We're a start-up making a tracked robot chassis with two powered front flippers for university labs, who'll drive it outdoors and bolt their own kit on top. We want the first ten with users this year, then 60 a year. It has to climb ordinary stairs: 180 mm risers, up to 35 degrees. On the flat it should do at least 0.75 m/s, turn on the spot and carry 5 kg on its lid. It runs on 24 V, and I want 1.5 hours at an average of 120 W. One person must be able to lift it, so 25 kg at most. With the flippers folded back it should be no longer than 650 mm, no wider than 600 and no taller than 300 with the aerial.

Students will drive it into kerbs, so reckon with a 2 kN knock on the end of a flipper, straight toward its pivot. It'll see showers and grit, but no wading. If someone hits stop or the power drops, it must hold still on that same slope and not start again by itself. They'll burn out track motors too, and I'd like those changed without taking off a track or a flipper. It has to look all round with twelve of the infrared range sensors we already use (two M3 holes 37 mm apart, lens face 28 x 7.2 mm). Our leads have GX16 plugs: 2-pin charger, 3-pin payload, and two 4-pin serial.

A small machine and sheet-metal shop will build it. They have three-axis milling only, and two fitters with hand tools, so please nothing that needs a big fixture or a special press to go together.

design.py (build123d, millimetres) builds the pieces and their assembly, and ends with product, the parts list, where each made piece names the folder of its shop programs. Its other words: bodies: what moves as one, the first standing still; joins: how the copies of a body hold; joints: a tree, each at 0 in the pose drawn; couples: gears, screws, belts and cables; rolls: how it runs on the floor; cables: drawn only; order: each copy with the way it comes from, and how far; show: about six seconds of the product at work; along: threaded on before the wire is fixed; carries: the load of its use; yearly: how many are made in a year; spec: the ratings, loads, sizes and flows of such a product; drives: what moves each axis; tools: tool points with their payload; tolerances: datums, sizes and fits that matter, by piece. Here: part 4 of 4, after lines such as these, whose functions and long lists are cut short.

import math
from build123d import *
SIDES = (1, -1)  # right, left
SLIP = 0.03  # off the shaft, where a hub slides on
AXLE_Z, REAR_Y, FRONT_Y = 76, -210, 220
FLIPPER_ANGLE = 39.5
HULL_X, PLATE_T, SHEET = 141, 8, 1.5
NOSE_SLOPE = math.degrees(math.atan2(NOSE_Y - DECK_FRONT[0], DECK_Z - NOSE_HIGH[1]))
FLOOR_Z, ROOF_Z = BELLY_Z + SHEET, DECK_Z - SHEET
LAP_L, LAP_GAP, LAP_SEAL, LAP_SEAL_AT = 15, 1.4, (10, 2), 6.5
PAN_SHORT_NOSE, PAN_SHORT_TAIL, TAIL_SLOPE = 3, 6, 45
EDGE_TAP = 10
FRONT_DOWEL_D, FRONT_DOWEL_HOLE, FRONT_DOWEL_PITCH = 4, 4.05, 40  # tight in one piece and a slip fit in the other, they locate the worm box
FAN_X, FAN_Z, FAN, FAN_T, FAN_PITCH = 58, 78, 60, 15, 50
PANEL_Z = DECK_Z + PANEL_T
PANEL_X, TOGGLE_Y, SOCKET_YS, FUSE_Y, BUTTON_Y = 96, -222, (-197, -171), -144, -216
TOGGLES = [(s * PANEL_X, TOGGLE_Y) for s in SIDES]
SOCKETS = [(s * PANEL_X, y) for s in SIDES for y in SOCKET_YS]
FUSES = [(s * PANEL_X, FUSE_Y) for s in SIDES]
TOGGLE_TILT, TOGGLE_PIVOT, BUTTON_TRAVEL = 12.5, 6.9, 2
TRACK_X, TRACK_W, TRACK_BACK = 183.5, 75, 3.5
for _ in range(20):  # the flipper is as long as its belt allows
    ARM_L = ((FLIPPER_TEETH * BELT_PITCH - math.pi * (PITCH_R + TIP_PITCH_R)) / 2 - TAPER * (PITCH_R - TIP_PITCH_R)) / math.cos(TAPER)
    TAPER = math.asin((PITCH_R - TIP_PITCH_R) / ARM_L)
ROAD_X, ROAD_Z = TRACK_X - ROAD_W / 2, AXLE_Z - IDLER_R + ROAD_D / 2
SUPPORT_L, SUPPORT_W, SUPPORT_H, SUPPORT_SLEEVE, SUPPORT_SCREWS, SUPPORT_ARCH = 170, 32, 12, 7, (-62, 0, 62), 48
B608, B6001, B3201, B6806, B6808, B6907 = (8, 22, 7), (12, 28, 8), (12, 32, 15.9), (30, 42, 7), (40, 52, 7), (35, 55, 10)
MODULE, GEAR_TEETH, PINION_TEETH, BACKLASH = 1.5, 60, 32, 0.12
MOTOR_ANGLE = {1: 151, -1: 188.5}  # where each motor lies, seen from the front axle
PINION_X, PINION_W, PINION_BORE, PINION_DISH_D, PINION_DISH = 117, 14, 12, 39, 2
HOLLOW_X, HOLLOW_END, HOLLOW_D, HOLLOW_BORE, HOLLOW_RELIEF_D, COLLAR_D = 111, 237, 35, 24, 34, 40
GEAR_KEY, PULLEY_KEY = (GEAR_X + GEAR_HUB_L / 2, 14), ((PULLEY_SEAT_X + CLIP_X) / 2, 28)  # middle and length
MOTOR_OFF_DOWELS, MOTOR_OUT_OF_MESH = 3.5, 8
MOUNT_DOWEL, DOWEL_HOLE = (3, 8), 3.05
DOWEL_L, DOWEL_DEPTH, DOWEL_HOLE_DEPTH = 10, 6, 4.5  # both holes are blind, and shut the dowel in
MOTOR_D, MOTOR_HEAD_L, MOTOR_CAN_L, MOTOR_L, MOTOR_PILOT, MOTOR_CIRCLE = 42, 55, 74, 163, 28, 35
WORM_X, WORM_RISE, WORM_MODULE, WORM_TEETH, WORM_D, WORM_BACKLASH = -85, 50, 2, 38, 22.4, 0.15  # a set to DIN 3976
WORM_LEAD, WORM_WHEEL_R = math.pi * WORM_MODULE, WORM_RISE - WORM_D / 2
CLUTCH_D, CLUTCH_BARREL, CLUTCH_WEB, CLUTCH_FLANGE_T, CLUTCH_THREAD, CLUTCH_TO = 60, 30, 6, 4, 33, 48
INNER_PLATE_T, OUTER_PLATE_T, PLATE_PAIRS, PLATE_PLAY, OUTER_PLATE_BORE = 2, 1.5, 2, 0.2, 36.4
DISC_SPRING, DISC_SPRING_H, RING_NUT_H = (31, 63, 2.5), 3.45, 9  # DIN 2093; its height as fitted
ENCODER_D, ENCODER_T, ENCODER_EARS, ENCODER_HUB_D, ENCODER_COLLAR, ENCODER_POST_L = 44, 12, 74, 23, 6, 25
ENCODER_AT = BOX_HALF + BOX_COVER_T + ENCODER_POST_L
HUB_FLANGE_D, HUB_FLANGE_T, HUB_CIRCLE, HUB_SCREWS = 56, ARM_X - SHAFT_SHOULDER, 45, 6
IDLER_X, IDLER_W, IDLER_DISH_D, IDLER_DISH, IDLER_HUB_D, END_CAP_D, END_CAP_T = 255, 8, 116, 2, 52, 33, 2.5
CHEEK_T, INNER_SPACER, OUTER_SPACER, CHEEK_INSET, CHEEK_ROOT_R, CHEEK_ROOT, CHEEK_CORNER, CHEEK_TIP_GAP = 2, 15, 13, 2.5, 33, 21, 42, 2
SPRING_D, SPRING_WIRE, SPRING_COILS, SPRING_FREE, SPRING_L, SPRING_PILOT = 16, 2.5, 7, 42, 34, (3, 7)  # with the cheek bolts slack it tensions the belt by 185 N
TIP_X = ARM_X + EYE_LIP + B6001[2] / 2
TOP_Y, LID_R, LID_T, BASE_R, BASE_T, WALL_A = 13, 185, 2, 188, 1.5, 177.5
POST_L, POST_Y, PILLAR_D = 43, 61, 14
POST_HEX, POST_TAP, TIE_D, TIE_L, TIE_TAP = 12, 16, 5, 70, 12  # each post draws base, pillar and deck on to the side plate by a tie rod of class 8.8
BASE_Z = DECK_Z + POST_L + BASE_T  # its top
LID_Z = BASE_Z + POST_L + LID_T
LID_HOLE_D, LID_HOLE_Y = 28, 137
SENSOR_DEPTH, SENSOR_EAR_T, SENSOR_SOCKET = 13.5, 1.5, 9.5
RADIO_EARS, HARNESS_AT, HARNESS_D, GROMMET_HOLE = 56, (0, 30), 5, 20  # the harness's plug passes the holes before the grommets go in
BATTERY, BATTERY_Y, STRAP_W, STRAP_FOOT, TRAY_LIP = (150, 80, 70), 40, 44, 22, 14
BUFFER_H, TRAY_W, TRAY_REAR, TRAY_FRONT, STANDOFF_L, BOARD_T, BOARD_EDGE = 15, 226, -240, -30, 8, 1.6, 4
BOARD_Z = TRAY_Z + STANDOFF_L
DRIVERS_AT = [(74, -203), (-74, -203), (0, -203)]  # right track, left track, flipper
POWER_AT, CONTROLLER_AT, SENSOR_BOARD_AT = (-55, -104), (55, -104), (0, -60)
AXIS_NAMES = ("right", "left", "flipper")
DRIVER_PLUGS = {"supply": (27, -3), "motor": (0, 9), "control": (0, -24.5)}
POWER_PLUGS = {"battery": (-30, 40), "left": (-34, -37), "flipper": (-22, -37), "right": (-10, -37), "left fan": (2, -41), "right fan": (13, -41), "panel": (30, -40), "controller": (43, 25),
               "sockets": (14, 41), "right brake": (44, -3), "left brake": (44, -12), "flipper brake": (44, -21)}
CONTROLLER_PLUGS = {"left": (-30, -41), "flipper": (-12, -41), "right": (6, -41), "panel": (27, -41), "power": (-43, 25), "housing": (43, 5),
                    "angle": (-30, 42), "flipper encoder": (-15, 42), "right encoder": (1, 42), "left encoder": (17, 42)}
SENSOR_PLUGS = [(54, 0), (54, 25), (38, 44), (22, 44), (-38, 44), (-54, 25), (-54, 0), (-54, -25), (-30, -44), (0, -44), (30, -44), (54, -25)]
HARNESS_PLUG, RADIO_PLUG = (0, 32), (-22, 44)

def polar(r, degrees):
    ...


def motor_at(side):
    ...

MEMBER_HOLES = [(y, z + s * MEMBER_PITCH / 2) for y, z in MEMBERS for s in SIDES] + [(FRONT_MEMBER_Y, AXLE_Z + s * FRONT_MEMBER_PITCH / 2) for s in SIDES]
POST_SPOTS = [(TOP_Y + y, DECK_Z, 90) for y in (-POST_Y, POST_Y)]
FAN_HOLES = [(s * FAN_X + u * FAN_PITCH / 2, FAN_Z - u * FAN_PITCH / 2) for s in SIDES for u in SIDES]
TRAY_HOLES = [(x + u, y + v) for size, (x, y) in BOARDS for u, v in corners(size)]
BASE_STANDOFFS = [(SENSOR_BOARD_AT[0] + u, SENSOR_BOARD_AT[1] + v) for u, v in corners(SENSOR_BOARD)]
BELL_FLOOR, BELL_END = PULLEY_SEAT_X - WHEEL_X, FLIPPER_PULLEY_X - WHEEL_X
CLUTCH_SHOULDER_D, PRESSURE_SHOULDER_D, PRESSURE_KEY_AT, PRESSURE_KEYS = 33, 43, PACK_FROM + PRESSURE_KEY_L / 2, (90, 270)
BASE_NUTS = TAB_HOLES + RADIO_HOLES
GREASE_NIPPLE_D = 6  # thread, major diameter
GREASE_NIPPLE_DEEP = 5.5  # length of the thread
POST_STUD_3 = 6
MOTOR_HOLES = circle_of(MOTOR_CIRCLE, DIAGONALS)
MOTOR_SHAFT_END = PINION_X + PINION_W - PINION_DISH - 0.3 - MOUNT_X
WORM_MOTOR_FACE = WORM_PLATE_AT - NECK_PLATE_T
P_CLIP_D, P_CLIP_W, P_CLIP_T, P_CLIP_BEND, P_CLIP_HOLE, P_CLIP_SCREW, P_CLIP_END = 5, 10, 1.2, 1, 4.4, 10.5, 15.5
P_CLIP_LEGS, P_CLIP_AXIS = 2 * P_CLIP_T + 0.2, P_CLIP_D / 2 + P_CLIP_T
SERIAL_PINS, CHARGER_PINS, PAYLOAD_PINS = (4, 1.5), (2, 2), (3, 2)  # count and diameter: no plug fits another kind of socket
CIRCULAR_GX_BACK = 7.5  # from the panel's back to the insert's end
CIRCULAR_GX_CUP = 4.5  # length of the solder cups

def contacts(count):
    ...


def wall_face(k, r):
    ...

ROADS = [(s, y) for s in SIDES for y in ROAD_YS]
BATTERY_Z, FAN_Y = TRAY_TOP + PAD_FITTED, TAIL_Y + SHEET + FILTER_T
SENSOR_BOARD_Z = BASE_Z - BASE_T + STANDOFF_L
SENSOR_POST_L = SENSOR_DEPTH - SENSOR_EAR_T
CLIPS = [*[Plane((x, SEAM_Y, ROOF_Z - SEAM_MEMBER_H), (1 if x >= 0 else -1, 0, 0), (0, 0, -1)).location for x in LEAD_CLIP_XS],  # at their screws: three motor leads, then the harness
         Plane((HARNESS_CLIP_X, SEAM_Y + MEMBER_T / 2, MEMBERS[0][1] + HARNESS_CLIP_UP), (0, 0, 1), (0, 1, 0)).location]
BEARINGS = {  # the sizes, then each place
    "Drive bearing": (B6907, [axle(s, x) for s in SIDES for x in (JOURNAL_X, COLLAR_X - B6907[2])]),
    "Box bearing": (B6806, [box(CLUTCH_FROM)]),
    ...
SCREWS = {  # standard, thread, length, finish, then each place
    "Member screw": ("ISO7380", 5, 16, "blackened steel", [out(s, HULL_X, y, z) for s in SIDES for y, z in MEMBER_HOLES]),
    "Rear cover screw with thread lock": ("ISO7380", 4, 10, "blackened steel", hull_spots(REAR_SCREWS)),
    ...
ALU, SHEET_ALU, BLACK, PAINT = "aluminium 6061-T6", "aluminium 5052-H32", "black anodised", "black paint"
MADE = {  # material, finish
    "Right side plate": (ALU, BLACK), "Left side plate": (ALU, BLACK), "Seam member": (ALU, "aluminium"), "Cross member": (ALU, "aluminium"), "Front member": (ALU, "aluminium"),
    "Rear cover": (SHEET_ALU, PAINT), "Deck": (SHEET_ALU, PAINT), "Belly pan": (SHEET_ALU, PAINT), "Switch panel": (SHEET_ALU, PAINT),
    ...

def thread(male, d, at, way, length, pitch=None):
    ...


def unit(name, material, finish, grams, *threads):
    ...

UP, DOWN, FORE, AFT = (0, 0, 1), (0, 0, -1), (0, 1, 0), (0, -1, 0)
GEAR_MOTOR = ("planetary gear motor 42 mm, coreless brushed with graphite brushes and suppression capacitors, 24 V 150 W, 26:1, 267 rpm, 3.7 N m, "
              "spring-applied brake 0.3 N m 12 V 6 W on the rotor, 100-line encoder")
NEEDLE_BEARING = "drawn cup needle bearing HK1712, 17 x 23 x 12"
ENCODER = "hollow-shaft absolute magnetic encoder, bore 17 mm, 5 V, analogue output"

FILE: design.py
FAN_UNIT, TOGGLE = "axial fan 60 x 60 x 15, 12 V 2 W, 28 m3/h", "miniature two-pole toggle, 6 mm bush, 3 A 30 V DC"
SOCKET_KINDS = {name: f"GX aviation connector, 16 mm panel socket, {kind}" for name, kind in (
    ("Socket", "4 pins, 125 V, 5 A"), ("Charger socket", "2 pins, 125 V, 7 A"), ("Payload socket", "3 female contacts, 125 V, 7 A"))}
BUTTON, FUSE = "panel push button 19 mm, momentary, raised green cap, 3 A", "panel fuse holder 12 mm with fuse 5 x 20, 3.15 A, 32 V"
BEARING_NAMES = {B608: "ball bearing 608-2RS, 8 x 22 x 7", B6001: "ball bearing 6001-2RS, 12 x 28 x 8",
                 B3201: "double-row angular ball bearing 3201-2RS, 12 x 32 x 15.9",
                 B6806: "ball bearing 6806-2RS, 30 x 42 x 7", B6808: "ball bearing 6808-2RS, 40 x 52 x 7", B6907: "ball bearing 6907-2RS, 35 x 55 x 10"}
BOUGHT = {
    **{name: {"bought": f"{standard} {'' if standard == 'TAPPING' else 'M'}{d}x{length}", "finish": finish} for name, (standard, d, length, finish, _) in SCREWS.items()},
    **{f"{name} {ring} ring": {"bought": BEARING_NAMES[sizes], "material": "bearing steel 100Cr6", "finish": "steel" if ring == "inner" else "blackened steel"}
       for name, (sizes, _) in BEARINGS.items() for ring in ("inner", "outer")},
    **{name: {"bought": sold, "finish": "stainless steel"} for name, sold in {
        "Rear axle nut": "ISO7040 M10", "Road axle nut": "ISO7040 M8", "Tension nut": "ISO4035 M5", "Cheek nut with thread lock": "ISO4032 M5", "Fan nut with thread lock": "ISO4032 M4",
        "Support washer": "ISO7089 M4", "Clip washer": "ISO7089 M4", "Mount dowel": f"ISO2338 {MOUNT_DOWEL[0]}x{MOUNT_DOWEL[1]}", "Strap nut": "CLINCH M4", "Base nut": "CLINCH M3",
        "Member dowel": f"ISO2338 {FRONT_DOWEL_D}x{DOWEL_L}", "Box dowel": f"ISO2338 {FRONT_DOWEL_D}x{DOWEL_L}", "Standoff": f"STANDOFF M3x{STANDOFF_L}"}.items()},
    "Cheek stud": {"bought": "STUD M5x45", "finish": "blackened steel"}, "Stud nut with thread lock": {"bought": "ISO4032 M5", "finish": "blackened steel"},
    "Tie rod with thread lock": {"bought": f"ROD M{TIE_D}x{TIE_L}", "material": "bolt steel 23MnB4", "finish": "zinc steel"},
    "Shaft bearing cup": unit(NEEDLE_BEARING, "case-hardened sheet steel", "steel", 6.9), "Shaft bearing needles": unit(NEEDLE_BEARING, "bearing steel 100Cr6", "steel", 5.6),
    "Needle seal": unit("sealing ring for needle bearings G 17 x 23 x 3", "rubber NBR", "black rubber", 1.3),
    "Lap seal": unit(f"self-adhesive closed-cell EPDM foam strip 10 x 2, {2 * HULL_X} long", "foam", "black rubber", 0.9),
    "Rear wheel washer": unit("large washer ISO 7093 M6", "steel", "blackened steel", 2.8), "Road wheel washer": unit("large washer ISO 7093 M4", "steel", "blackened steel", 0.8),
    "Pinion washer": unit("penny washer 4.3 x 16 x 1", "steel", "zinc steel", 1.5), "Tip washer": unit("large washer ISO 7093 M5", "stainless steel", "stainless steel", 1.5),
    "Support sleeve": unit(f"plain spacer tube 4.3 x 7 x {SUPPORT_W}", "aluminium", "aluminium", 2),
    **{name: unit(f"aluminium round spacer M5 x {length}, plain, outside 10", "aluminium", BLACK, grams) for name, length, grams in (("Inner spacer", INNER_SPACER, 2.3), ("Outer spacer", OUTER_SPACER, 2))},
    "Battery pad": unit("self-adhesive EPDM foam pad 20 x 40 x 3", "foam", "black rubber", 0.4),
    "Cable clip": {**unit("nylon P-clip 5 mm, 10 wide, M4, black", "PA6", "black plastic", 0.6), "flexible": True},
    "Sensor standoff": unit("hexagon standoff M3 x 12, female-female, 5.5 across flats, brass", "brass", "brass", 2.11, thread(False, 3, (0, 0, 0), UP, 6), thread(False, 3, (0, 0, SENSOR_POST_L), DOWN, 6)),
    "Gear key": unit("parallel key DIN 6885 A 6 x 6 x 14", "steel C45", "steel", 3.6), "Pulley key": unit("parallel key DIN 6885 A 6 x 6 x 28", "steel C45", "steel", 7.5),
    "Pressure key": unit("square-ended parallel key DIN 6885 B 6 x 6 x 28", "steel C45", "steel", 7.9), "Clutch key": unit("parallel key DIN 6885 A 5 x 5 x 56", "steel C45", "steel", 10.8),
    "Main carcass": unit("endless woven aramid flat belt 1280 x 72 x 0.6, dipped for bonding, 150 N/mm", "aramid fabric", "black rubber", 62),
    "Flipper carcass": unit("endless woven aramid flat belt 740 x 42 x 0.6, dipped for bonding, 150 N/mm", "aramid fabric", "black rubber", 21),
    "Worm": unit("worm of a matched set DIN 3976, centres 50, module 2 x 22.4, one start, hardened and ground, bore 12", "case-hardened steel 16MnCr5", "steel", 68),
    "Worm wheel": unit("throated worm wheel of a matched set DIN 3976, centres 50, module 2, 38 teeth, bore 30, recessed and grooved to order", "phosphor bronze CuSn12", "bronze", 373),
    "Worm pin": {**unit("slotted spring pin ISO 8752 4 x 16, heavy duty, 11.24 kN", "spring steel", "blackened steel", 0.9), "flexible": True},
    "Worm bush": unit("sintered bronze bush 10 x 14 x 10", "sintered bronze", "bronze", 5),
    "Grease nipple": unit("grease nipple M6, DIN 71412 A, straight", "zinc steel", "zinc steel", 3.1, thread(True, GREASE_NIPPLE_D, (0, 0, -GREASE_NIPPLE_DEEP), UP, GREASE_NIPPLE_DEEP)),
    "Encoder post": unit("hexagon standoff M3 x 25, male-female, 5.5 across flats, brass", "brass", "brass", 5.4, thread(True, 3, (0, 0, 0), DOWN, POST_STUD_3), thread(False, 3, (0, 0, ENCODER_POST_L), DOWN, 8)),
    "Drive circlip": {**unit("shaft circlip DIN 471 35 x 1.5", "spring steel", "blackened steel", 4), "flexible": True},
    "Shaft circlip": {**unit("shaft circlip DIN 471 17 x 1", "spring steel", "blackened steel", 0.8), "flexible": True},
    "Shaft seal": unit("radial shaft seal DIN 3760 A 40 x 55 x 7", "rubber NBR", "black rubber", 12),
    "Clutch disc spring": unit("disc spring DIN 2093 B, 63 x 31 x 2.5, free height 4.25, 4900 N at its fitted height of 3.45", "spring steel", "blackened steel", 46),
    "Clutch nut": unit("slotted lock nut KMK 6, M30 x 1.5, 45 x 9, with locking insert", "steel", "blackened steel", 55, thread(False, 30, (0, 0, 0), UP, RING_NUT_H, 1.5)),
    **{name: unit(GEAR_MOTOR, "steel", "steel", 875, *[thread(False, 4, (*at, 0), DOWN, 8) for at in MOTOR_HOLES]) for name in ("Track motor", "Flipper motor")},
    "Track motor shaft": unit(GEAR_MOTOR, "steel", "steel", 40, thread(False, 4, (0, 0, MOTOR_SHAFT_END), DOWN, 10)), "Flipper motor shaft": unit(GEAR_MOTOR, "steel", "steel", 40),
    "Angle encoder": unit(ENCODER, "PBT-GF30", "black plastic", 22), "Angle encoder rotor": unit(ENCODER, "aluminium", "aluminium", 9, thread(False, 3, (ENCODER_HUB_D / 2, 0, ENCODER_COLLAR / 2), (-1, 0, 0), 3)),
    "Battery": unit("lithium-ion battery pack 25.2 V 10 Ah, 7S4P, 30 A, with protection board and thermistor", "plastic", "blue plastic", 1450),
    "Buffer": unit("rubber buffer mount 15 x 15 M4, two tapped holes", "rubber NR", "black rubber", 7, thread(False, 4, (0, 0, 0), UP, 5.5), thread(False, 4, (0, 0, BUFFER_H), DOWN, 5.5)),
    "Fan frame": unit(FAN_UNIT, "PBT-GF30", "black plastic", 26), "Fan rotor": unit(FAN_UNIT, "PBT-GF30", "black plastic", 16),
    "Fan filter": unit("fan filter 60 x 60 x 2, fine stainless mesh in a frame", "PA6", "black plastic", 4),
    **{f"{name} {part}": unit(sold, *rest) for name, sold in SOCKET_KINDS.items() for part, *rest in (
        ("shell", "zinc alloy, nickel plated", "nickel", 9.6, thread(True, 16, (0, 0, 0), UP, 11.5, 1)), ("insert", "phenolic", "black plastic", 1.2),
        ("pins", "brass, silver plated", "nickel", 1.02), ("nut", "brass, nickel plated", "nickel", 1.4, thread(False, 16, (0, 0, 2), UP, 2, 1)))},
    "Toggle switch": unit(TOGGLE, "brass", "nickel", 4.4, thread(True, 6, (0, 0, 0.5), UP, 8.5, 0.75)), "Toggle lever": unit(TOGGLE, "brass", "chrome", 0.9),
    "Toggle nut": unit("panel nut M6 x 0.75", "brass", "nickel", 0.5, thread(False, 6, (0, 0, 0), UP, 2, 0.75)),
    "Start button": unit(BUTTON, "PA6", "black plastic", 12, thread(True, 19, (0, 0, 0), DOWN, 14, 1)), "Start button cap": unit(BUTTON, "PC", "#10b890 plastic", 2),
    "Start button nut": unit("panel nut M19 x 1", "brass", "nickel", 3, thread(False, 19, (0, 0, 0), UP, 3, 1)),
    "Fuse holder": unit(FUSE, "bakelite", "black plastic", 8, thread(True, 12, (0, 0, 0), DOWN, 12, 1)),
    "Fuse holder nut": unit("panel nut M12 x 1", "brass", "nickel", 1.5, thread(False, 12, (0, 0, 0), UP, 3, 1)),
    **{name: {**unit(f"split sealing grommet for a 20 mm hole and a 5 mm cable, {t} mm panel", "rubber EPDM", "black rubber", 2.6), "flexible": True} for name, t in (("Deck grommet", SHEET), ("Base grommet", BASE_T))},
    "Range sensor": unit("infrared range sensor 10 to 80 cm, 5 V 30 mA, analogue output", "ABS", "#1c1416 plastic", 3.6),
    "Radio": unit("serial radio modem 433 MHz, 5 V 0.5 W, with stub antenna", "ABS", "black plastic", 35)}
PLANNED = {"Housing post": [thread(False, TIE_D, (0, 0, 0), UP, POST_TAP), thread(False, 4, (0, 0, POST_L), DOWN, EDGE_TAP)],
           "Clutch hub": [thread(True, CLUTCH_BARREL, (0, 0, CLUTCH_THREAD), UP, CLUTCH_TO - CLUTCH_THREAD, 1.5)],
           **{f"{hand} side plate": [thread(False, TIE_D, (y, ROOF_Z, PLATE_T / 2), AFT, TIE_TAP) for y, _, _ in POST_SPOTS] for hand in ("Right", "Left")}}


def named(name, *numbers):
    return [f"{name}-{k}" for k in numbers]


def share(name, k, each=1):
    """The copies of a piece that belong to the k-th side or wheel, counted from 0."""
    return named(name, *range(k * each + 1, (k + 1) * each + 1))


def all_of(name):
    return share(name, 0, len(SCREWS[name][4]))


def pair(name, k):
    return [f"{name} inner ring-{k}", f"{name} outer ring-{k}"]


def put(names, way=None, travel=30, **more):
    return {"put": [names] if isinstance(names, str) else names, **({"from": list(way), "travel": travel} if way else {}), **more}


def hinge(name, on, at, axis=(1, 0, 0), **more):
    return {"name": name, "type": "hinge", "on": on, "moves": name, "at": list(at), "axis": list(axis), **more}


RIGHT, LEFT, FRONT_AXLE = (1, 0, 0), (-1, 0, 0), (0, FRONT_Y, AXLE_Z)
ALONG_ARM = (0, *polar(1, FLIPPER_ANGLE))
LEVERS = [Vector(0, 0, 1).rotate(Axis.Y, -s * TOGGLE_TILT) for s in SIDES]
TIP = (FRONT_Y + ARM_L * ALONG_ARM[1], AXLE_Z + ARM_L * ALONG_ARM[2])
WORM_AT = (WORM_X, FRONT_Y, AXLE_Z + WORM_RISE)

bodies = {"frame": ["Right side plate-1"],
          "flippers": ["Flipper shaft-1", "Clutch key-1", "Clutch hub-1", "Worm wheel-1", "Pressure sleeve-1", "Clutch nut-1", "Angle encoder rotor-1",
                       "Encoder set screw with thread lock-1", "Box bearing inner ring-1", "Cover bearing inner ring-1",
                       *[copy for name, count in {"Inner clutch plate": PLATE_PAIRS, "Outer clutch plate": PLATE_PAIRS, "Pressure key": 2, "Shaft circlip": 2,
                                                  "Clutch disc spring": 2, "Flipper hub": 2, "Flipper arm": 2, "Hub screw with thread lock": 2 * HUB_SCREWS, "Tip slider": 2,
                                                  "Slider spring": 2, "End cap": 2, "Shaft end screw with thread lock": 2, "Outer cheek": 2, "Inner cheek": 2, "Inner spacer": 8, "Outer spacer": 8, "Cheek stud": 4,
                                                  "Slide rail": 8, "Cheek bolt": 4, "Cheek nut with thread lock": 4, "Stud nut with thread lock": 4, "Flipper track": 2, "Flipper carcass": 2, "Shaft bearing needles": 2,
                                                  "Idler bearing inner ring": 2, "Tip bearing outer ring": 2}.items() for copy in share(name, 0, count)]],
          "worm": ["Worm-1", "Worm shaft-1", "Worm pin-1", "Flipper motor shaft-1", "Worm bearing inner ring-1"],
          "start button": ["Start button cap-1"]}
joints = [hinge("flippers", "frame", FRONT_AXLE), hinge("worm", "frame", WORM_AT, FORE),
          {"name": "start button", "type": "slide", "on": "frame", "moves": "start button", "at": [0, BUTTON_Y, PANEL_Z], "axis": list(DOWN), "range": [0, BUTTON_TRAVEL],
           "holds_by": ["Start button cap-1", "Start button-1"]}]
couples = [{"follows": "worm", "drive": "flippers", "ratio": WORM_TEETH, "between": ["Worm-1", "Worm wheel-1"]}]
drives = [{"joint": "flippers", "by": ["Flipper motor-1", "Flipper motor shaft-1"], "rated": 40, "peak": 60, "speed": 30, "brake": True}]
PANEL_SOCKETS = [("Charger socket", 1), ("Payload socket", 1), ("Socket", 1), ("Socket", 2)]
joins = [["Deck grommet-1", "Deck-1", "snap"], ["Base grommet-1", "Housing base-1", "snap"], ["Worm pin-1", "Worm shaft-1", "press"], ["Worm bush-1", "Worm box-1", "press"],
         *[[copy, "Flipper shaft-1", "snap"] for copy in share("Shaft circlip", 0, 2)], *[[copy, "Belly pan-1", "glue"] for copy in share("Lap seal", 0, 2)],
         *[[copy, "Front member-1", "press"] for copy in share("Member dowel", 0, 4)], *[[copy, "Worm box-1", "press"] for copy in share("Box dowel", 0, 2)],
         *[[f"{name} insert-{k}", f"{name} shell-{k}", "press"] for name, k in PANEL_SOCKETS], *[[copy, "Battery strap-1", "press"] for copy in share("Strap nut", 0, 4)],
         *[[copy, "Housing base-1", "press"] for copy in share("Base nut", 0, len(BASE_NUTS))], *[[copy, "Battery-1", "glue"] for copy in share("Battery pad", 0, 4)],
         *[[f"Standoff-{k + 1}", "Board tray-1" if k < len(TRAY_HOLES) else "Housing base-1", "press"] for k in range(len(TRAY_HOLES + BASE_STANDOFFS))]]


def seat(name, numbers, shaft=None, housing=None, held="press"):
    """The ring whose load runs round it is tight; the other is a push fit."""
    joins.extend([f"{name} {ring} ring-{k}", mate, held] for k in numbers for ring, mate in (("inner", shaft), ("outer", housing)) if mate)


seat("Box bearing", [1], shaft="Clutch hub-1")
seat("Cover bearing", [1], shaft="Pressure sleeve-1")
seat("Worm bearing", [1], shaft="Worm shaft-1")

order = [  # the worm box is built, greased and set on the bench; the flipper shaft then slides through it
    put("Front member-1"), put(share("Member dowel", 0, 2), RIGHT, 15), put(share("Member dowel", 1, 2), LEFT, 15),
    {"group": "clutch", "steps": [
        put("Clutch hub-1"), put(pair("Box bearing", 1), LEFT, 15), put("Worm wheel-1", RIGHT, 65),
        *[put(f"Pressure key-{k}", path=[[0, *polar(5, FLIPPER_ANGLE + turn)], [55, 0, 0]]) for k, turn in enumerate(PRESSURE_KEYS, 1)],
        *[put(share(f"{kind} clutch plate", k), RIGHT, 55) for k in range(PLATE_PAIRS) for kind in ("Inner", "Outer")],
        {"group": "sleeve", "steps": [put("Pressure sleeve-1"), put(pair("Cover bearing", 1), RIGHT, 20)]}, put("@sleeve", RIGHT, 50)]},
    {"group": "worm", "steps": [put("Worm shaft-1"), put(pair("Worm bearing", 1), FORE, 70), put("Worm-1", FORE, 60), put("Worm pin-1", RIGHT, 25)]},
    {"group": "worm motor", "steps": [put("Worm motor plate-1"), put(["Flipper motor-1", "Flipper motor shaft-1"], AFT), put(all_of("Flipper motor screw with thread lock"), FORE, 40)]},
    {"group": "worm box", "steps": [
        put("Worm box-1"), put("Worm bush-1", AFT, 80), put(share("Box dowel", 0, 2), FORE, 15), put("Grease nipple-1", RIGHT, 15), put("@clutch", RIGHT, 50),
        put("Worm box cover-1", RIGHT, 40), put(all_of("Box cover screw"), RIGHT), put("Clutch disc spring-1", RIGHT), put("Clutch disc spring-2", RIGHT), put("Clutch nut-1", RIGHT),
        put("@worm", AFT, 75, lead=WORM_LEAD, at=list(WORM_AT)), put("@worm motor", AFT), put(all_of("Motor plate screw"), AFT, 35), put(share("Encoder post", 0, 2), RIGHT),
        {"group": "shaft", "steps": [put("Flipper shaft-1"), put("Clutch key-1", ALONG_ARM, 15)]}, put("@shaft", RIGHT, 240), put("Shaft circlip-1", LEFT, 160), put("Shaft circlip-2", RIGHT, 305),
        put(["Angle encoder-1", "Angle encoder rotor-1"], RIGHT, 300), put(all_of("Encoder screw"), RIGHT), put("Encoder set screw with thread lock-1", UP)]},
    put("@worm box", AFT), put(all_of("Box foot screw"), FORE)]
arms, TIP_PARTS = [], ("Tip wheel", "Tip washer", "Tip screw with thread lock")

for k, (s, hand) in enumerate(zip(SIDES, ("right", "left"))):
    n, OUT, IN, plate = k + 1, (s, 0, 0), (-s, 0, 0), f"{hand.title()} side plate-1"
    one, two = lambda *names: [f"{name}-{n}" for name in names], (2 * k + 1, 2 * k + 2)
    clips, wheels = share("Drive circlip", k, 2), range(4 * k, 4 * k + 4)
    track = f"{hand} track"
    bodies |= {track: [*one("Hollow shaft", "Drive gear", "Track pulley", "Flipper pulley", "Gear key", "Pulley key", "Shaft bearing cup", "Needle seal"), *clips, *named("Drive bearing inner ring", *two)],
               f"{hand} pinion": one("Pinion", "Track motor shaft", "Pinion washer", "Pinion screw with thread lock"),
               f"{hand} rear wheel": [*one("Rear wheel"), *named("Rear bearing outer ring", *two)],
               f"{hand} root idler": one("Root idler", "Idler bearing outer ring"),
               f"{hand} tip wheel": [*one("Tip axle", "Tip bearing inner ring"), *named("Tip wheel", *two), *named("Tip washer", *two), *named("Tip screw with thread lock", *two)],
               f"{hand} fan": one("Fan rotor"), f"{hand} toggle": one("Toggle lever"),
               **{f"road wheel {w + 1}": [*share("Road wheel", w), *share("Wheel cap", w), *share("Cap screw", w, 4), *share("Road bearing outer ring", w, 2)] for w in wheels}}
    joints += [hinge(track, "frame", (s * TRACK_X, FRONT_Y, AXLE_Z)), hinge(f"{hand} pinion", "frame", (s * PINION_X, *motor_at(s))),
               hinge(f"{hand} rear wheel", "frame", (s * TRACK_X, REAR_Y, AXLE_Z)), hinge(f"{hand} root idler", "flippers", (s * IDLER_X, FRONT_Y, AXLE_Z)),
               hinge(f"{hand} tip wheel", "flippers", (s * TIP_X, *TIP)), hinge(f"{hand} fan", "frame", (s * FAN_X, FAN_Y + FAN_T / 2, FAN_Z), FORE),
               hinge(f"{hand} toggle", "frame", (*TOGGLES[k], ROOF_Z + TOGGLE_PIVOT), (0, s, 0), range=[0, 2 * TOGGLE_TILT], holds_by=one("Toggle lever", "Toggle switch")),
               *[hinge(f"road wheel {w + 1}", "frame", (s * TRACK_X, ROADS[w][1], ROAD_Z)) for w in wheels]]
    # the flipper track also turns the root idler, and turns the tip wheel when only the arm swings
    couples += [{"follows": f"{hand} pinion", "drive": track, "ratio": -GEAR_TEETH / PINION_TEETH, "between": one("Pinion", "Drive gear")},
                {"follows": f"{hand} rear wheel", "drive": track, "between": one("Rear wheel", "Track pulley"), "belt": f"Main track-{n}"},
                {"follows": f"{hand} tip wheel", "drive": track, "between": [f"Tip wheel-{two[1]}", f"Flipper pulley-{n}"], "belt": f"Flipper track-{n}"},
                *[{"follows": f"road wheel {w + 1}", "drive": track, "between": [f"Road wheel-{w + 1}", f"Track pulley-{n}"], "belt": f"Main track-{n}"} for w in wheels]]
    drives.append({"joint": track, "by": one("Track motor", "Track motor shaft"), "rated": 6.5, "peak": 12, "speed": 720, "brake": True})
    seat("Drive bearing", two, *one("Hollow shaft", "Bearing housing"))
    seat("Rear bearing", two, housing=f"Rear wheel-{n}")
    seat("Idler bearing", [n], housing=f"Root idler-{n}")
    seat("Tip bearing", [n], housing=f"Tip slider-{n}", held="glue")
    # each rail with the spacers at its stud and its bolt: outer upper, outer lower, inner upper, inner lower
    rails = [(f"Slide rail-{4 * k + 2 * j + i + 1}", named(f"{face} spacer", 4 * k + 2 - i, 4 * k + 4 - i)) for j, face in enumerate(("Outer", "Inner")) for i in (0, 1)]
    joins += [[*one("Shaft seal", "Bearing housing"), "press"], *[[*one(name, "Hollow shaft"), "press"] for name in ("Shaft bearing cup", "Needle seal")],
              *[[clip, f"Hollow shaft-{n}", "snap"] for clip in clips], [f"Flipper hub-{n}", "Flipper shaft-1", "press"],
              [*one("Main track", "Main carcass"), "overmould"], [*one("Flipper track", "Flipper carcass"), "overmould"], *[[spacer, rail, "press"] for rail, spacers in rails for spacer in spacers],
              *[[dowel, f"Motor mount-{n}", "press"] for dowel in share("Mount dowel", k, 2)], *[[stud, f"Outer cheek-{n}", "press"] for stud in share("Cheek stud", k, 2)]]
    side = [
        put(plate),
        {"group": f"{hand} spindle", "steps": [
            put(one("Bearing housing")),
            {"group": f"{hand} hollow shaft", "steps": [put(one("Hollow shaft")), put(pair("Drive bearing", two[1]), IN, 90), put(one("Shaft bearing cup", "Shaft bearing needles"), OUT), put(one("Needle seal"), OUT)]},
            put(f"@{hand} hollow shaft", OUT, 100), put(pair("Drive bearing", two[0]), IN, 40), put(one("Shaft seal"), OUT, 70)]},
        put(f"@{hand} spindle", OUT, 40), put(share("Housing screw", k, 4), OUT), put(one("Gear key"), path=[[0, 0, 5], [-s * 30, 0, 0]]), put(one("Drive gear"), IN), put(clips[0], IN, 15),
        put([f"Road axle-{w + 1}" for w in wheels] + one("Rear axle"), OUT, 40), put([f"Road axle nut-{w + 1}" for w in wheels] + one("Axle slider"), IN), put(one("Rear axle nut"), IN),
        put(one("Tension block"), IN), put(share("Block screw", k, 2), IN),
        {"group": f"{hand} tensioner", "steps": [put(one("Tension screw")), put(one("Tension nut"), AFT, 40)]}, put(f"@{hand} tensioner", FORE, 30),
        {"group": f"{hand} motor", "steps": [
            put(one("Motor mount")), put(share("Mount dowel", k, 2), OUT), put(one("Track motor", "Track motor shaft"), IN), put(share("Track motor screw with thread lock", k, 4), OUT),
            put(one("Pinion"), OUT), put(one("Pinion washer"), OUT), put(one("Pinion screw with thread lock"), OUT)]},
        put(one("Gear cover"), IN), put(share("Gear cover screw with thread lock", k, 2), IN),
        put(f"@{hand} motor", path=[[-s * MOTOR_OFF_DOWELS, 0, 0], [0, *polar(MOTOR_OUT_OF_MESH, MOTOR_ANGLE[s])], [-s * 40, 0, 0]]), put(share("Mount screw with thread lock", k, 4), IN)]
    order += [{"group": f"{hand} side", "steps": side}, put(f"@{hand} side", OUT, 320)]
    member_screws = share("Member screw", k, len(MEMBER_HOLES))
    order += [put(member_screws[-2:], OUT), *[put(["Seam member-1", *named("Cross member", 1, 2)], LEFT)] * (s > 0), put(member_screws[:-2], OUT)]
    roads = []
    for w in wheels:
        rings_of = (2 * w + 1, 2 * w + 2)
        seat("Road bearing", rings_of, housing=f"Road wheel-{w + 1}")
        roads += [[{"group": f"road wheel {w + 1}", "steps": [put(share("Road wheel", w)), put(pair("Road bearing", rings_of[0]), IN), put(pair("Road bearing", rings_of[1]), OUT),
                                                             put(share("Wheel cap", w), OUT), put(share("Cap screw", w, 4), OUT)]},
                   put(f"@road wheel {w + 1}", OUT, 60), put(share("Road wheel washer", w), OUT), put(share("Road wheel screw with thread lock", w), OUT)]]
    arms += [
        *[{"group": f"{hand} {kind.lower()} belt", "steps": [put(one(f"{kind} carcass")), put(one(f"{kind} track"), way, TRACK_W)]} for kind, way in (("Main", OUT), ("Flipper", RIGHT))],
        *[{"group": rail, "steps": [put(rail), put(spacers, OUT, 20)]} for rail, spacers in rails],
        put(one("Pulley key"), UP, 15), put(one("Track pulley"), OUT, 110), put(one("Flipper pulley"), OUT, 60), put(clips[1], OUT, 40),
        {"group": f"{hand} arm", "steps": [
            put(one("Flipper hub")), put(one("Flipper arm"), OUT), put(share("Hub screw with thread lock", k, HUB_SCREWS), OUT),
            {"group": f"{hand} slider", "steps": [put(one("Tip slider")), put(pair("Tip bearing", n), OUT), put(one("Tip axle"), OUT), put(one("Slider spring"), [-c for c in ALONG_ARM], 15)]},
            put(f"@{hand} slider", path=[[(SPRING_PILOT[0] + 1) * c for c in ALONG_ARM], [s * 30, 0, 0]]), *[put(f"{name}-{two[1]}", IN) for name in TIP_PARTS]]},
        put(f"@{hand} arm", OUT, 50), put(f"@{hand} flipper belt", OUT, 50), *[put(f"{name}-{two[0]}", OUT) for name in TIP_PARTS],
        {"group": f"{hand} idler", "steps": [put(one("Root idler")), put(pair("Idler bearing", n), OUT)]}, put(f"@{hand} idler", OUT),
        put(one("End cap"), OUT), put(one("Shaft end screw with thread lock"), OUT),
        {"group": f"{hand} cheek", "steps": [put(one("Outer cheek")), put(share("Cheek stud", k, 2), OUT, 50), put(share("Cheek bolt", k, 2), OUT, 50), *[put(f"@{rail}", IN, 50) for rail, _ in rails[:2]]]},
        put(f"@{hand} cheek", OUT, 50), *[put(f"@{rail}", IN, 25) for rail, _ in rails[2:]],
        put(one("Inner cheek"), path=[[-s * 7.3, 0, 0], [60 * c for c in ALONG_ARM], [-s * 30, 0, 0]]), put(share("Cheek nut with thread lock", k, 2) + share("Stud nut with thread lock", k, 2), IN, 10),
        {"group": f"{hand} rear wheel", "steps": [put(one("Rear wheel")), put(pair("Rear bearing", two[0]), IN), put(pair("Rear bearing", two[1]), OUT)]},
        put(f"@{hand} rear wheel", OUT, 50), put(one("Rear wheel washer"), OUT), put(one("Rear wheel screw with thread lock"), OUT), put(one("Track support"), OUT),
        put(share("Support sleeve", k, 3), OUT, 40), put(share("Support washer", k, 3), OUT), put(share("Support screw", k, 3), OUT, 45), *[step for road in roads[1:] for step in road],
        # the endless track is passed over the flipper and wound on to the rear wheel while that stands right forward, in the room of the last road wheel
        put(f"@{hand} main belt", in_place="wound"), *roads[0]]


def sensor_steps(k):
    outward, inside = (*polar(1, 30 * k), 0), (*polar(-1, 30 * k), 0)
    return [{"group": f"sensor {k + 1}", "steps": [put(share("Range sensor", k)), put(share("Sensor standoff", k, 2), outward, 15), put(share("Sensor screw", 12 + k, 2), inside, 15)]},
            put(f"@sensor {k + 1}", inside, 15), put(share("Sensor screw", k, 2), outward, 15)]


BOARD_COUNT = len(TRAY_HOLES)
order += arms + [
    *[put(named(name, *numbers), way) for numbers, way in (((1, 2, 3), DOWN), ((4,), FORE)) for name in ("Cable clip", "Clip washer", "Clip screw with thread lock")],
    {"group": "belly", "steps": [
        put("Belly pan-1"), put("Lap seal-1", FORE), put("Lap seal-2", (0, *polar(1, 270 - TAIL_SLOPE))), put("Battery tray-1", UP),
        {"group": "battery", "steps": [put("Battery-1"), put(share("Battery pad", 0, 2), UP), put(share("Battery pad", 1, 2), DOWN)]}, put("@battery", UP),
        {"group": "strap", "steps": [put("Battery strap-1"), put(share("Strap nut", 0, 4), UP, 10)]}, put("@strap", UP, 90), put(all_of("Strap screw with thread lock"), DOWN),
        put(share("Buffer", 0, 4), UP), put(share("Buffer screw with thread lock", 1, 4), DOWN),
        {"group": "tray", "steps": [put("Board tray-1"), put(share("Standoff", 0, BOARD_COUNT), DOWN)]}, put("@tray", UP), put(share("Buffer screw with thread lock", 0, 4), UP),
        put([*share("Motor driver board", 0, 3), "Power board-1", "Controller board-1"], UP), put(share("Board screw", 0, BOARD_COUNT), UP)]},
    put("@belly", DOWN, 110), put(all_of("Belly screw with thread lock")[1:5] + all_of("Belly screw with thread lock")[6:], DOWN, 20), put(named("Belly screw with thread lock", 1, 6), FORE),
    {"group": "deck", "steps": [put("Deck-1"), put("Deck grommet-1", UP)]}, put("@deck", path=[[0, 1, 0], [0, 0, 60]]), put(named("Deck screw with thread lock", 1, 2, 4, 5), UP), put(named("Deck screw with thread lock", 3, 6), (0, *polar(1, NOSE_SLOPE))),
    {"group": "tail", "steps": [
        put("Rear cover-1"), put("Switch panel-1", UP), put(share("Fan filter", 0, 2), FORE), *[put(named("Fan frame", k) + named("Fan rotor", k), FORE) for k in (1, 2)], put(all_of("Fan screw"), AFT), put(share("Fan nut with thread lock", 0, len(FAN_HOLES)), FORE, 10),
        *[put([f"{name} {part}-{k}" for part in ("shell", "insert", "pins")], DOWN, 20) for name, k in PANEL_SOCKETS], put([f"{name} nut-{k}" for name, k in PANEL_SOCKETS], UP),
        *[put([f"Toggle switch-{k}", f"Toggle lever-{k}"], path=[[0, 0, -9.5], list(-15 * lever)]) for k, lever in enumerate(LEVERS, 1)],
        *[put(f"Toggle nut-{k}", path=[[0, 0, 7], list(15 * lever)]) for k, lever in enumerate(LEVERS, 1)],
        put(["Start button-1", "Start button cap-1"], UP, 40), put(share("Fuse holder", 0, 2), UP, 40), put(["Start button nut-1", *share("Fuse holder nut", 0, 2)], DOWN)]},
    put("@tail", path=[[0, -LAP_L, 0], [0, 0, 130]]), put(named("Rear cover screw with thread lock", 1, 3), UP), put(named("Rear cover screw with thread lock", 2, 4), AFT),
    put(share("Tie rod with thread lock", 0, 4), UP), put(share("Housing pillar", 0, 4), UP, 60),
    {"group": "housing", "steps": [
        put("Housing base-1"), put(share("Base nut", 0, len(BASE_NUTS)), DOWN), put(share("Standoff", BOARD_COUNT // 4, 4), DOWN), put("Base grommet-1", UP), put("Housing wall-1", UP), put("Housing wall-2", UP, 50), put(all_of("Wall screw"), UP, 50),
        *[step for k in range(12) for step in sensor_steps(k)],
        put(["Sensor board-1", "Radio-1"], UP, 50), put(share("Board screw", BOARD_COUNT // 4, 4) + all_of("Radio screw"), UP, 50)]},
    put("@housing", UP), put(share("Housing post", 0, 4), UP, 60), put("Housing lid-1", UP, 40), put(all_of("Rear lid screw with thread lock") + all_of("Front lid screw with thread lock"), UP)]

# Rails
#   BAT     battery, seven cells in series: 25.2 V, 29.4 V full and 21 V empty, 30 A, to the power board by its XT60 lead; blade fuse 25 A on the board
#   DRIVE   battery voltage, 15 A rated and 25 A peak, from the blade fuse through the 30 A contactor; one XT30 lead to each motor driver board
#   LOGIC   battery voltage, 2.6 A at 21 V, from the blade fuse through the left panel fuse (3.15 A) and the left toggle (power)
#   HOLD    battery voltage, 1 A at 21 V, from LOGIC through the right toggle (stop) and the green start button, which a relay on HOLD then bridges;
#           it feeds the contactor's coil and the brakes' converter, and charges DRIVE's 1880 uF through a 22 ohm PTC
#   RELEASE 12 V, 2 A converter on HOLD: the three brakes, which so get their full voltage however low the battery is
#   5 V     1 A converter on LOGIC: controller, encoders, sensor board, range sensors, radio
#   12 V    1 A converter on LOGIC: both fans, a lead each
#   PAYLOAD battery voltage, 1.1 A, from LOGIC through a resettable fuse to the front right socket (3 female contacts)
#   CHARGE  29.4 V 2.5 A from a seven-cell CC/CV charger, at the rear right socket (2 pins), through the right panel fuse (3.15 A) and a blocking diode
#           to the blade fuse: its pins are dead, and the pack ends at 29.1 V, 95 % full (240 Wh)
# Loads and inputs
#   track motors (5.7 A rated, held to 10.5 A) and flipper motor (4 to 5 A at 40 N m, held to 7.5 A): a full bridge at 31 kHz each, on its own driver board, XT30 lead;
#           its shunt lies in the motor's lead and reads both ways, and beyond 12 A, driving or braking, a comparator opens all four switches
#   brakes (0.5 A each; 14 N m at a pulley, and ten times what the flippers can drive back through the worm): springs close them; a switch on the power board
#           opens them from RELEASE, a lead each
#   the three motor encoders and the flippers' angle encoder: controller inputs, a lead each
#   stop: it drops HOLD, and with it the contactor and the brakes, whatever the controller does; only the start button brings HOLD back
#   the controller reads HOLD and DRIVE: it closes the contactor once DRIVE is charged, and keeps the bridges off if DRIVE stays up without HOLD (a welded contact)
#   twelve range sensors: multiplexer on the sensor board, a lead each; they and the radio reach the controller by the harness through both grommets
#   left sockets (4 pins): the controller's serial port
BOARD_TOP, SENSOR_BOARD_TOP = BOARD_Z + BOARD_T, SENSOR_BOARD_Z + BOARD_T
POWER_LEAD, SIGNAL_LEAD = "red rubber", "grey plastic"


def cable(d, finish, *way):
    return {"d": d, "finish": finish, "through": [["frame", [round(c, 2) for c in at], [round(c, 3) for c in heading]] for at, heading in way]}


def plug(board_at, spot, z=BOARD_TOP):
    return board_at[0] + spot[0], board_at[1] + spot[1], z


def midway(a, b, z):
    return ((a[0] + b[0]) / 2, (a[1] + b[1]) / 2, z), Vector(b[0] - a[0], b[1] - a[1]).normalized()

def arch(d, finish, a, b, z):
    """From a plug over to another; or, with z below them, from a terminal under to another."""
    return cable(d, finish, (a, UP if z > a[2] else DOWN), midway(a, b, z), (b, DOWN if z > b[2] else UP))


def through_clip(k, way):
    middle = (CLIPS[k] * Pos(-P_CLIP_SCREW, 0, P_CLIP_AXIS)).position
    return [(middle + Vector(way) * s * (P_CLIP_W / 2 + 1), way) for s in (-1, 1)]


def on_motor(side, x, r, angle):
    y, z = motor_at(side)
    return (x, y + polar(r, angle)[0], z + polar(r, angle)[1]), (0, *polar(-1, angle))


power_plug, controller_plug = lambda name: plug(POWER_AT, POWER_PLUGS[name]), lambda name: plug(CONTROLLER_AT, CONTROLLER_PLUGS[name])
driver_plug = lambda axis, name: plug(DRIVERS_AT[AXIS_NAMES.index(axis)], DRIVER_PLUGS[name])
sensor_plug = lambda spot: plug((SENSOR_BOARD_AT[0], TOP_Y + SENSOR_BOARD_AT[1]), spot, SENSOR_BOARD_TOP)
FUSE_ENDS, TOGGLE_ENDS, BUTTON_END = [(*at, PANEL_Z - 26) for at in FUSES], [(x, y + 2.4, ROOF_Z - 13.9) for x, y in TOGGLES], (0, BUTTON_Y, PANEL_Z - 28)
SOCKET_ENDS = [(x + contacts(count)[0][0], y + contacts(count)[0][1], ROOF_Z - CIRCULAR_GX_BACK - CIRCULAR_GX_CUP) for (x, y), (count, _) in zip(SOCKETS, (CHARGER_PINS, PAYLOAD_PINS, SERIAL_PINS, SERIAL_PINS))]
WORM_MOTOR_END, WORM_Z, HARNESS = FRONT_Y + WORM_MOTOR_FACE - MOTOR_L, AXLE_Z + WORM_RISE, (HARNESS_AT[0], TOP_Y + HARNESS_AT[1])
ENCODER_X = WORM_X + ENCODER_AT + ENCODER_T / 2
SENSOR_ENDS = [tuple((wall_face(k, WALL_A - SHEET - SENSOR_DEPTH) * Pos(0, SENSOR_SOCKET)).position) for k in range(12)]
cables = [
    cable(7, POWER_LEAD, ((-62, BATTERY_Y - BATTERY[1] / 2, 88), AFT), (power_plug("battery"), DOWN)),
    *[arch(5, POWER_LEAD, power_plug(axis), driver_plug(axis, "supply"), z) for axis, z in zip(AXIS_NAMES, (98, 86, 92))],
    *[arch(3.5, SIGNAL_LEAD, controller_plug(axis), driver_plug(axis, "control"), z) for axis, z in zip(AXIS_NAMES, (84, 104, 80))],
    arch(3.5, SIGNAL_LEAD, power_plug("controller"), controller_plug("power"), 66),
    cable(4.5, POWER_LEAD, (driver_plug("right", "motor"), UP), *through_clip(0, FORE), ((-12, 30, 107), FORE), on_motor(1, -12, MOTOR_D / 2 - 1, 180)),
    cable(4.5, POWER_LEAD, (driver_plug("left", "motor"), UP), *through_clip(1, FORE), ((12, 20, 114), FORE), ((12, 85, 114), FORE), on_motor(-1, 12, MOTOR_D / 2 - 1, 135)),
    cable(4.5, POWER_LEAD, (driver_plug("flipper", "motor"), UP), *through_clip(2, FORE), ((WORM_X - 7, WORM_MOTOR_END, WORM_Z), FORE)),
    cable(3, POWER_LEAD, (power_plug("right brake"), UP), ((-16, -60, 108), FORE), ((-29, 40, 113), FORE), on_motor(1, -29, MOTOR_D / 2 - 2, 180)),
    cable(3, POWER_LEAD, (power_plug("left brake"), UP), ((6, -62, 100), (0.4, 0.9, 0)), ((29, 0, 111), FORE), ((29, 85, 111), FORE), on_motor(-1, 29, MOTOR_D / 2 - 2, 135)),
    cable(3, POWER_LEAD, (power_plug("flipper brake"), UP), ((-35, -100, 104), (-0.7, 0.6, 0.3)), ((WORM_X, WORM_MOTOR_END, WORM_Z - 9), FORE)),
    cable(3.5, SIGNAL_LEAD, (controller_plug("right encoder"), UP), ((25, -25, 120), (-0.7, 0.7, 0)), ((-47, 50, 118), FORE), on_motor(1, -47, MOTOR_D / 2 - 2, 180)),
    cable(3.5, SIGNAL_LEAD, (controller_plug("left encoder"), UP), ((60, -10, 111), (-0.3, 0.95, 0)), ((47, 85, 111), FORE), on_motor(-1, 47, MOTOR_D / 2 - 2, 135)),
    cable(3.5, SIGNAL_LEAD, (controller_plug("flipper encoder"), UP), ((-20, -55, 132), (-1, 0.1, 0)), ((WORM_X + 7, WORM_MOTOR_END, WORM_Z), FORE)),
    cable(3, SIGNAL_LEAD, (controller_plug("angle"), UP), ((0, -25, 137), (-0.5, 0.87, 0)), ((ENCODER_X, 60, 139), FORE), ((ENCODER_X, 185, 139), FORE), ((ENCODER_X, FRONT_Y, AXLE_Z + ENCODER_D / 2), DOWN)),
    *[cable(2.5, POWER_LEAD, (power_plug(f"{hand} fan"), UP), ((s * 15 - 35, -190, 110), (0.5 * s, -0.87, 0)), ((s * FAN_X, FAN_Y + FAN_T, FAN_Z + FAN / 2 - 0.7), AFT))
      for s, hand in zip(SIDES, ("right", "left"))],
    *[arch(3, POWER_LEAD, power_plug("panel"), end, z) for end, z in zip([FUSE_ENDS[1], *TOGGLE_ENDS, BUTTON_END], (90, 108, 100, 88))], arch(3, POWER_LEAD, FUSE_ENDS[1], TOGGLE_ENDS[1], 104),
    *[arch(3, POWER_LEAD, power_plug("sockets"), end, z) for end, z in zip([FUSE_ENDS[0], *SOCKET_ENDS[:2]], (94, 104, 112))], arch(3, POWER_LEAD, FUSE_ENDS[0], SOCKET_ENDS[0], 105),
    arch(3, SIGNAL_LEAD, controller_plug("panel"), SOCKET_ENDS[3], 116), arch(3, SIGNAL_LEAD, SOCKET_ENDS[3], SOCKET_ENDS[2], 122),
    cable(HARNESS_D, "black rubber", (controller_plug("housing"), UP), *through_clip(3, LEFT), ((0, -72, 131), FORE), ((0, 16, 120), FORE), ((*HARNESS, ROOF_Z - 6), UP), ((*HARNESS, BASE_Z + 6), UP),
          midway(HARNESS, sensor_plug(HARNESS_PLUG), BASE_Z + 34), (sensor_plug(HARNESS_PLUG), DOWN)),
    cable(3, SIGNAL_LEAD, (sensor_plug(RADIO_PLUG), UP), ((-20, 35, BASE_Z + 26), FORE), ((-12, TOP_Y + LID_HOLE_Y - 15, BASE_Z + 7), FORE)),
    *[cable(2.5, SIGNAL_LEAD, (sensor_plug(spot), UP), midway(sensor_plug(spot), end, end[2]), *[((12, TOP_Y + LID_HOLE_Y - 10, end[2]), FORE)] * (k == 3),  # the front one passes the aerial
            (end, (*polar(1, 30 * k), 0))) for k, (spot, end) in enumerate(zip(SENSOR_PLUGS, SENSOR_ENDS))]]

product = {
    "name": "Tracked reconnaissance robot chassis with two front flippers",
    "yearly": 60,
    "pieces": {**{name: {"folder": name.lower().replace(" ", "_"), "material": material, "finish": finish, **({"threads": PLANNED[name]} if name in PLANNED else {})}
                  for name, (material, finish) in MADE.items()}, **BOUGHT},
    "bodies": bodies, "joins": joins, "joints": joints, "couples": couples, "drives": drives, "cables": cables, "order": order,
    "tolerances": {"Hollow shaft": {"features": [{"at": [(SLIP - HOLLOW_D) / 2, 0, x - HOLLOW_X], "size": "h7"} for x, _ in (GEAR_KEY, PULLEY_KEY)]},
                   **{name: {"features": [{"at": [-HOLLOW_D / 2, 0, z], "size": "H7"}]} for name, z in (("Track pulley", BELL_END - 8), ("Flipper pulley", 6))}},
    "rolls": {"along": list(FORE), "wheels": [["right track", "Track pulley-1"], ["left track", "Track pulley-2"]]},
    "tools": [{"on": "Housing lid-1", "at": [0, TOP_Y, LID_Z], "payload_kg": 5}],
    "carries": [{"on": ["Housing lid-1"], "newtons": 50}],
    "show": [{"move": {"roll": 300}, "seconds": 1.2}, {"move": {"flippers": -47}, "seconds": 1.2}, {"move": {"flippers": 180 - FLIPPER_ANGLE}, "seconds": 2.2},
             {"move": {"roll": 0, "flippers": 0}, "seconds": 1.6}],
    "spec": {"grams": 20000, "volts": 24, "watts": 120, "run_hours": 1.5, "use": "vehicle, outdoor"}}
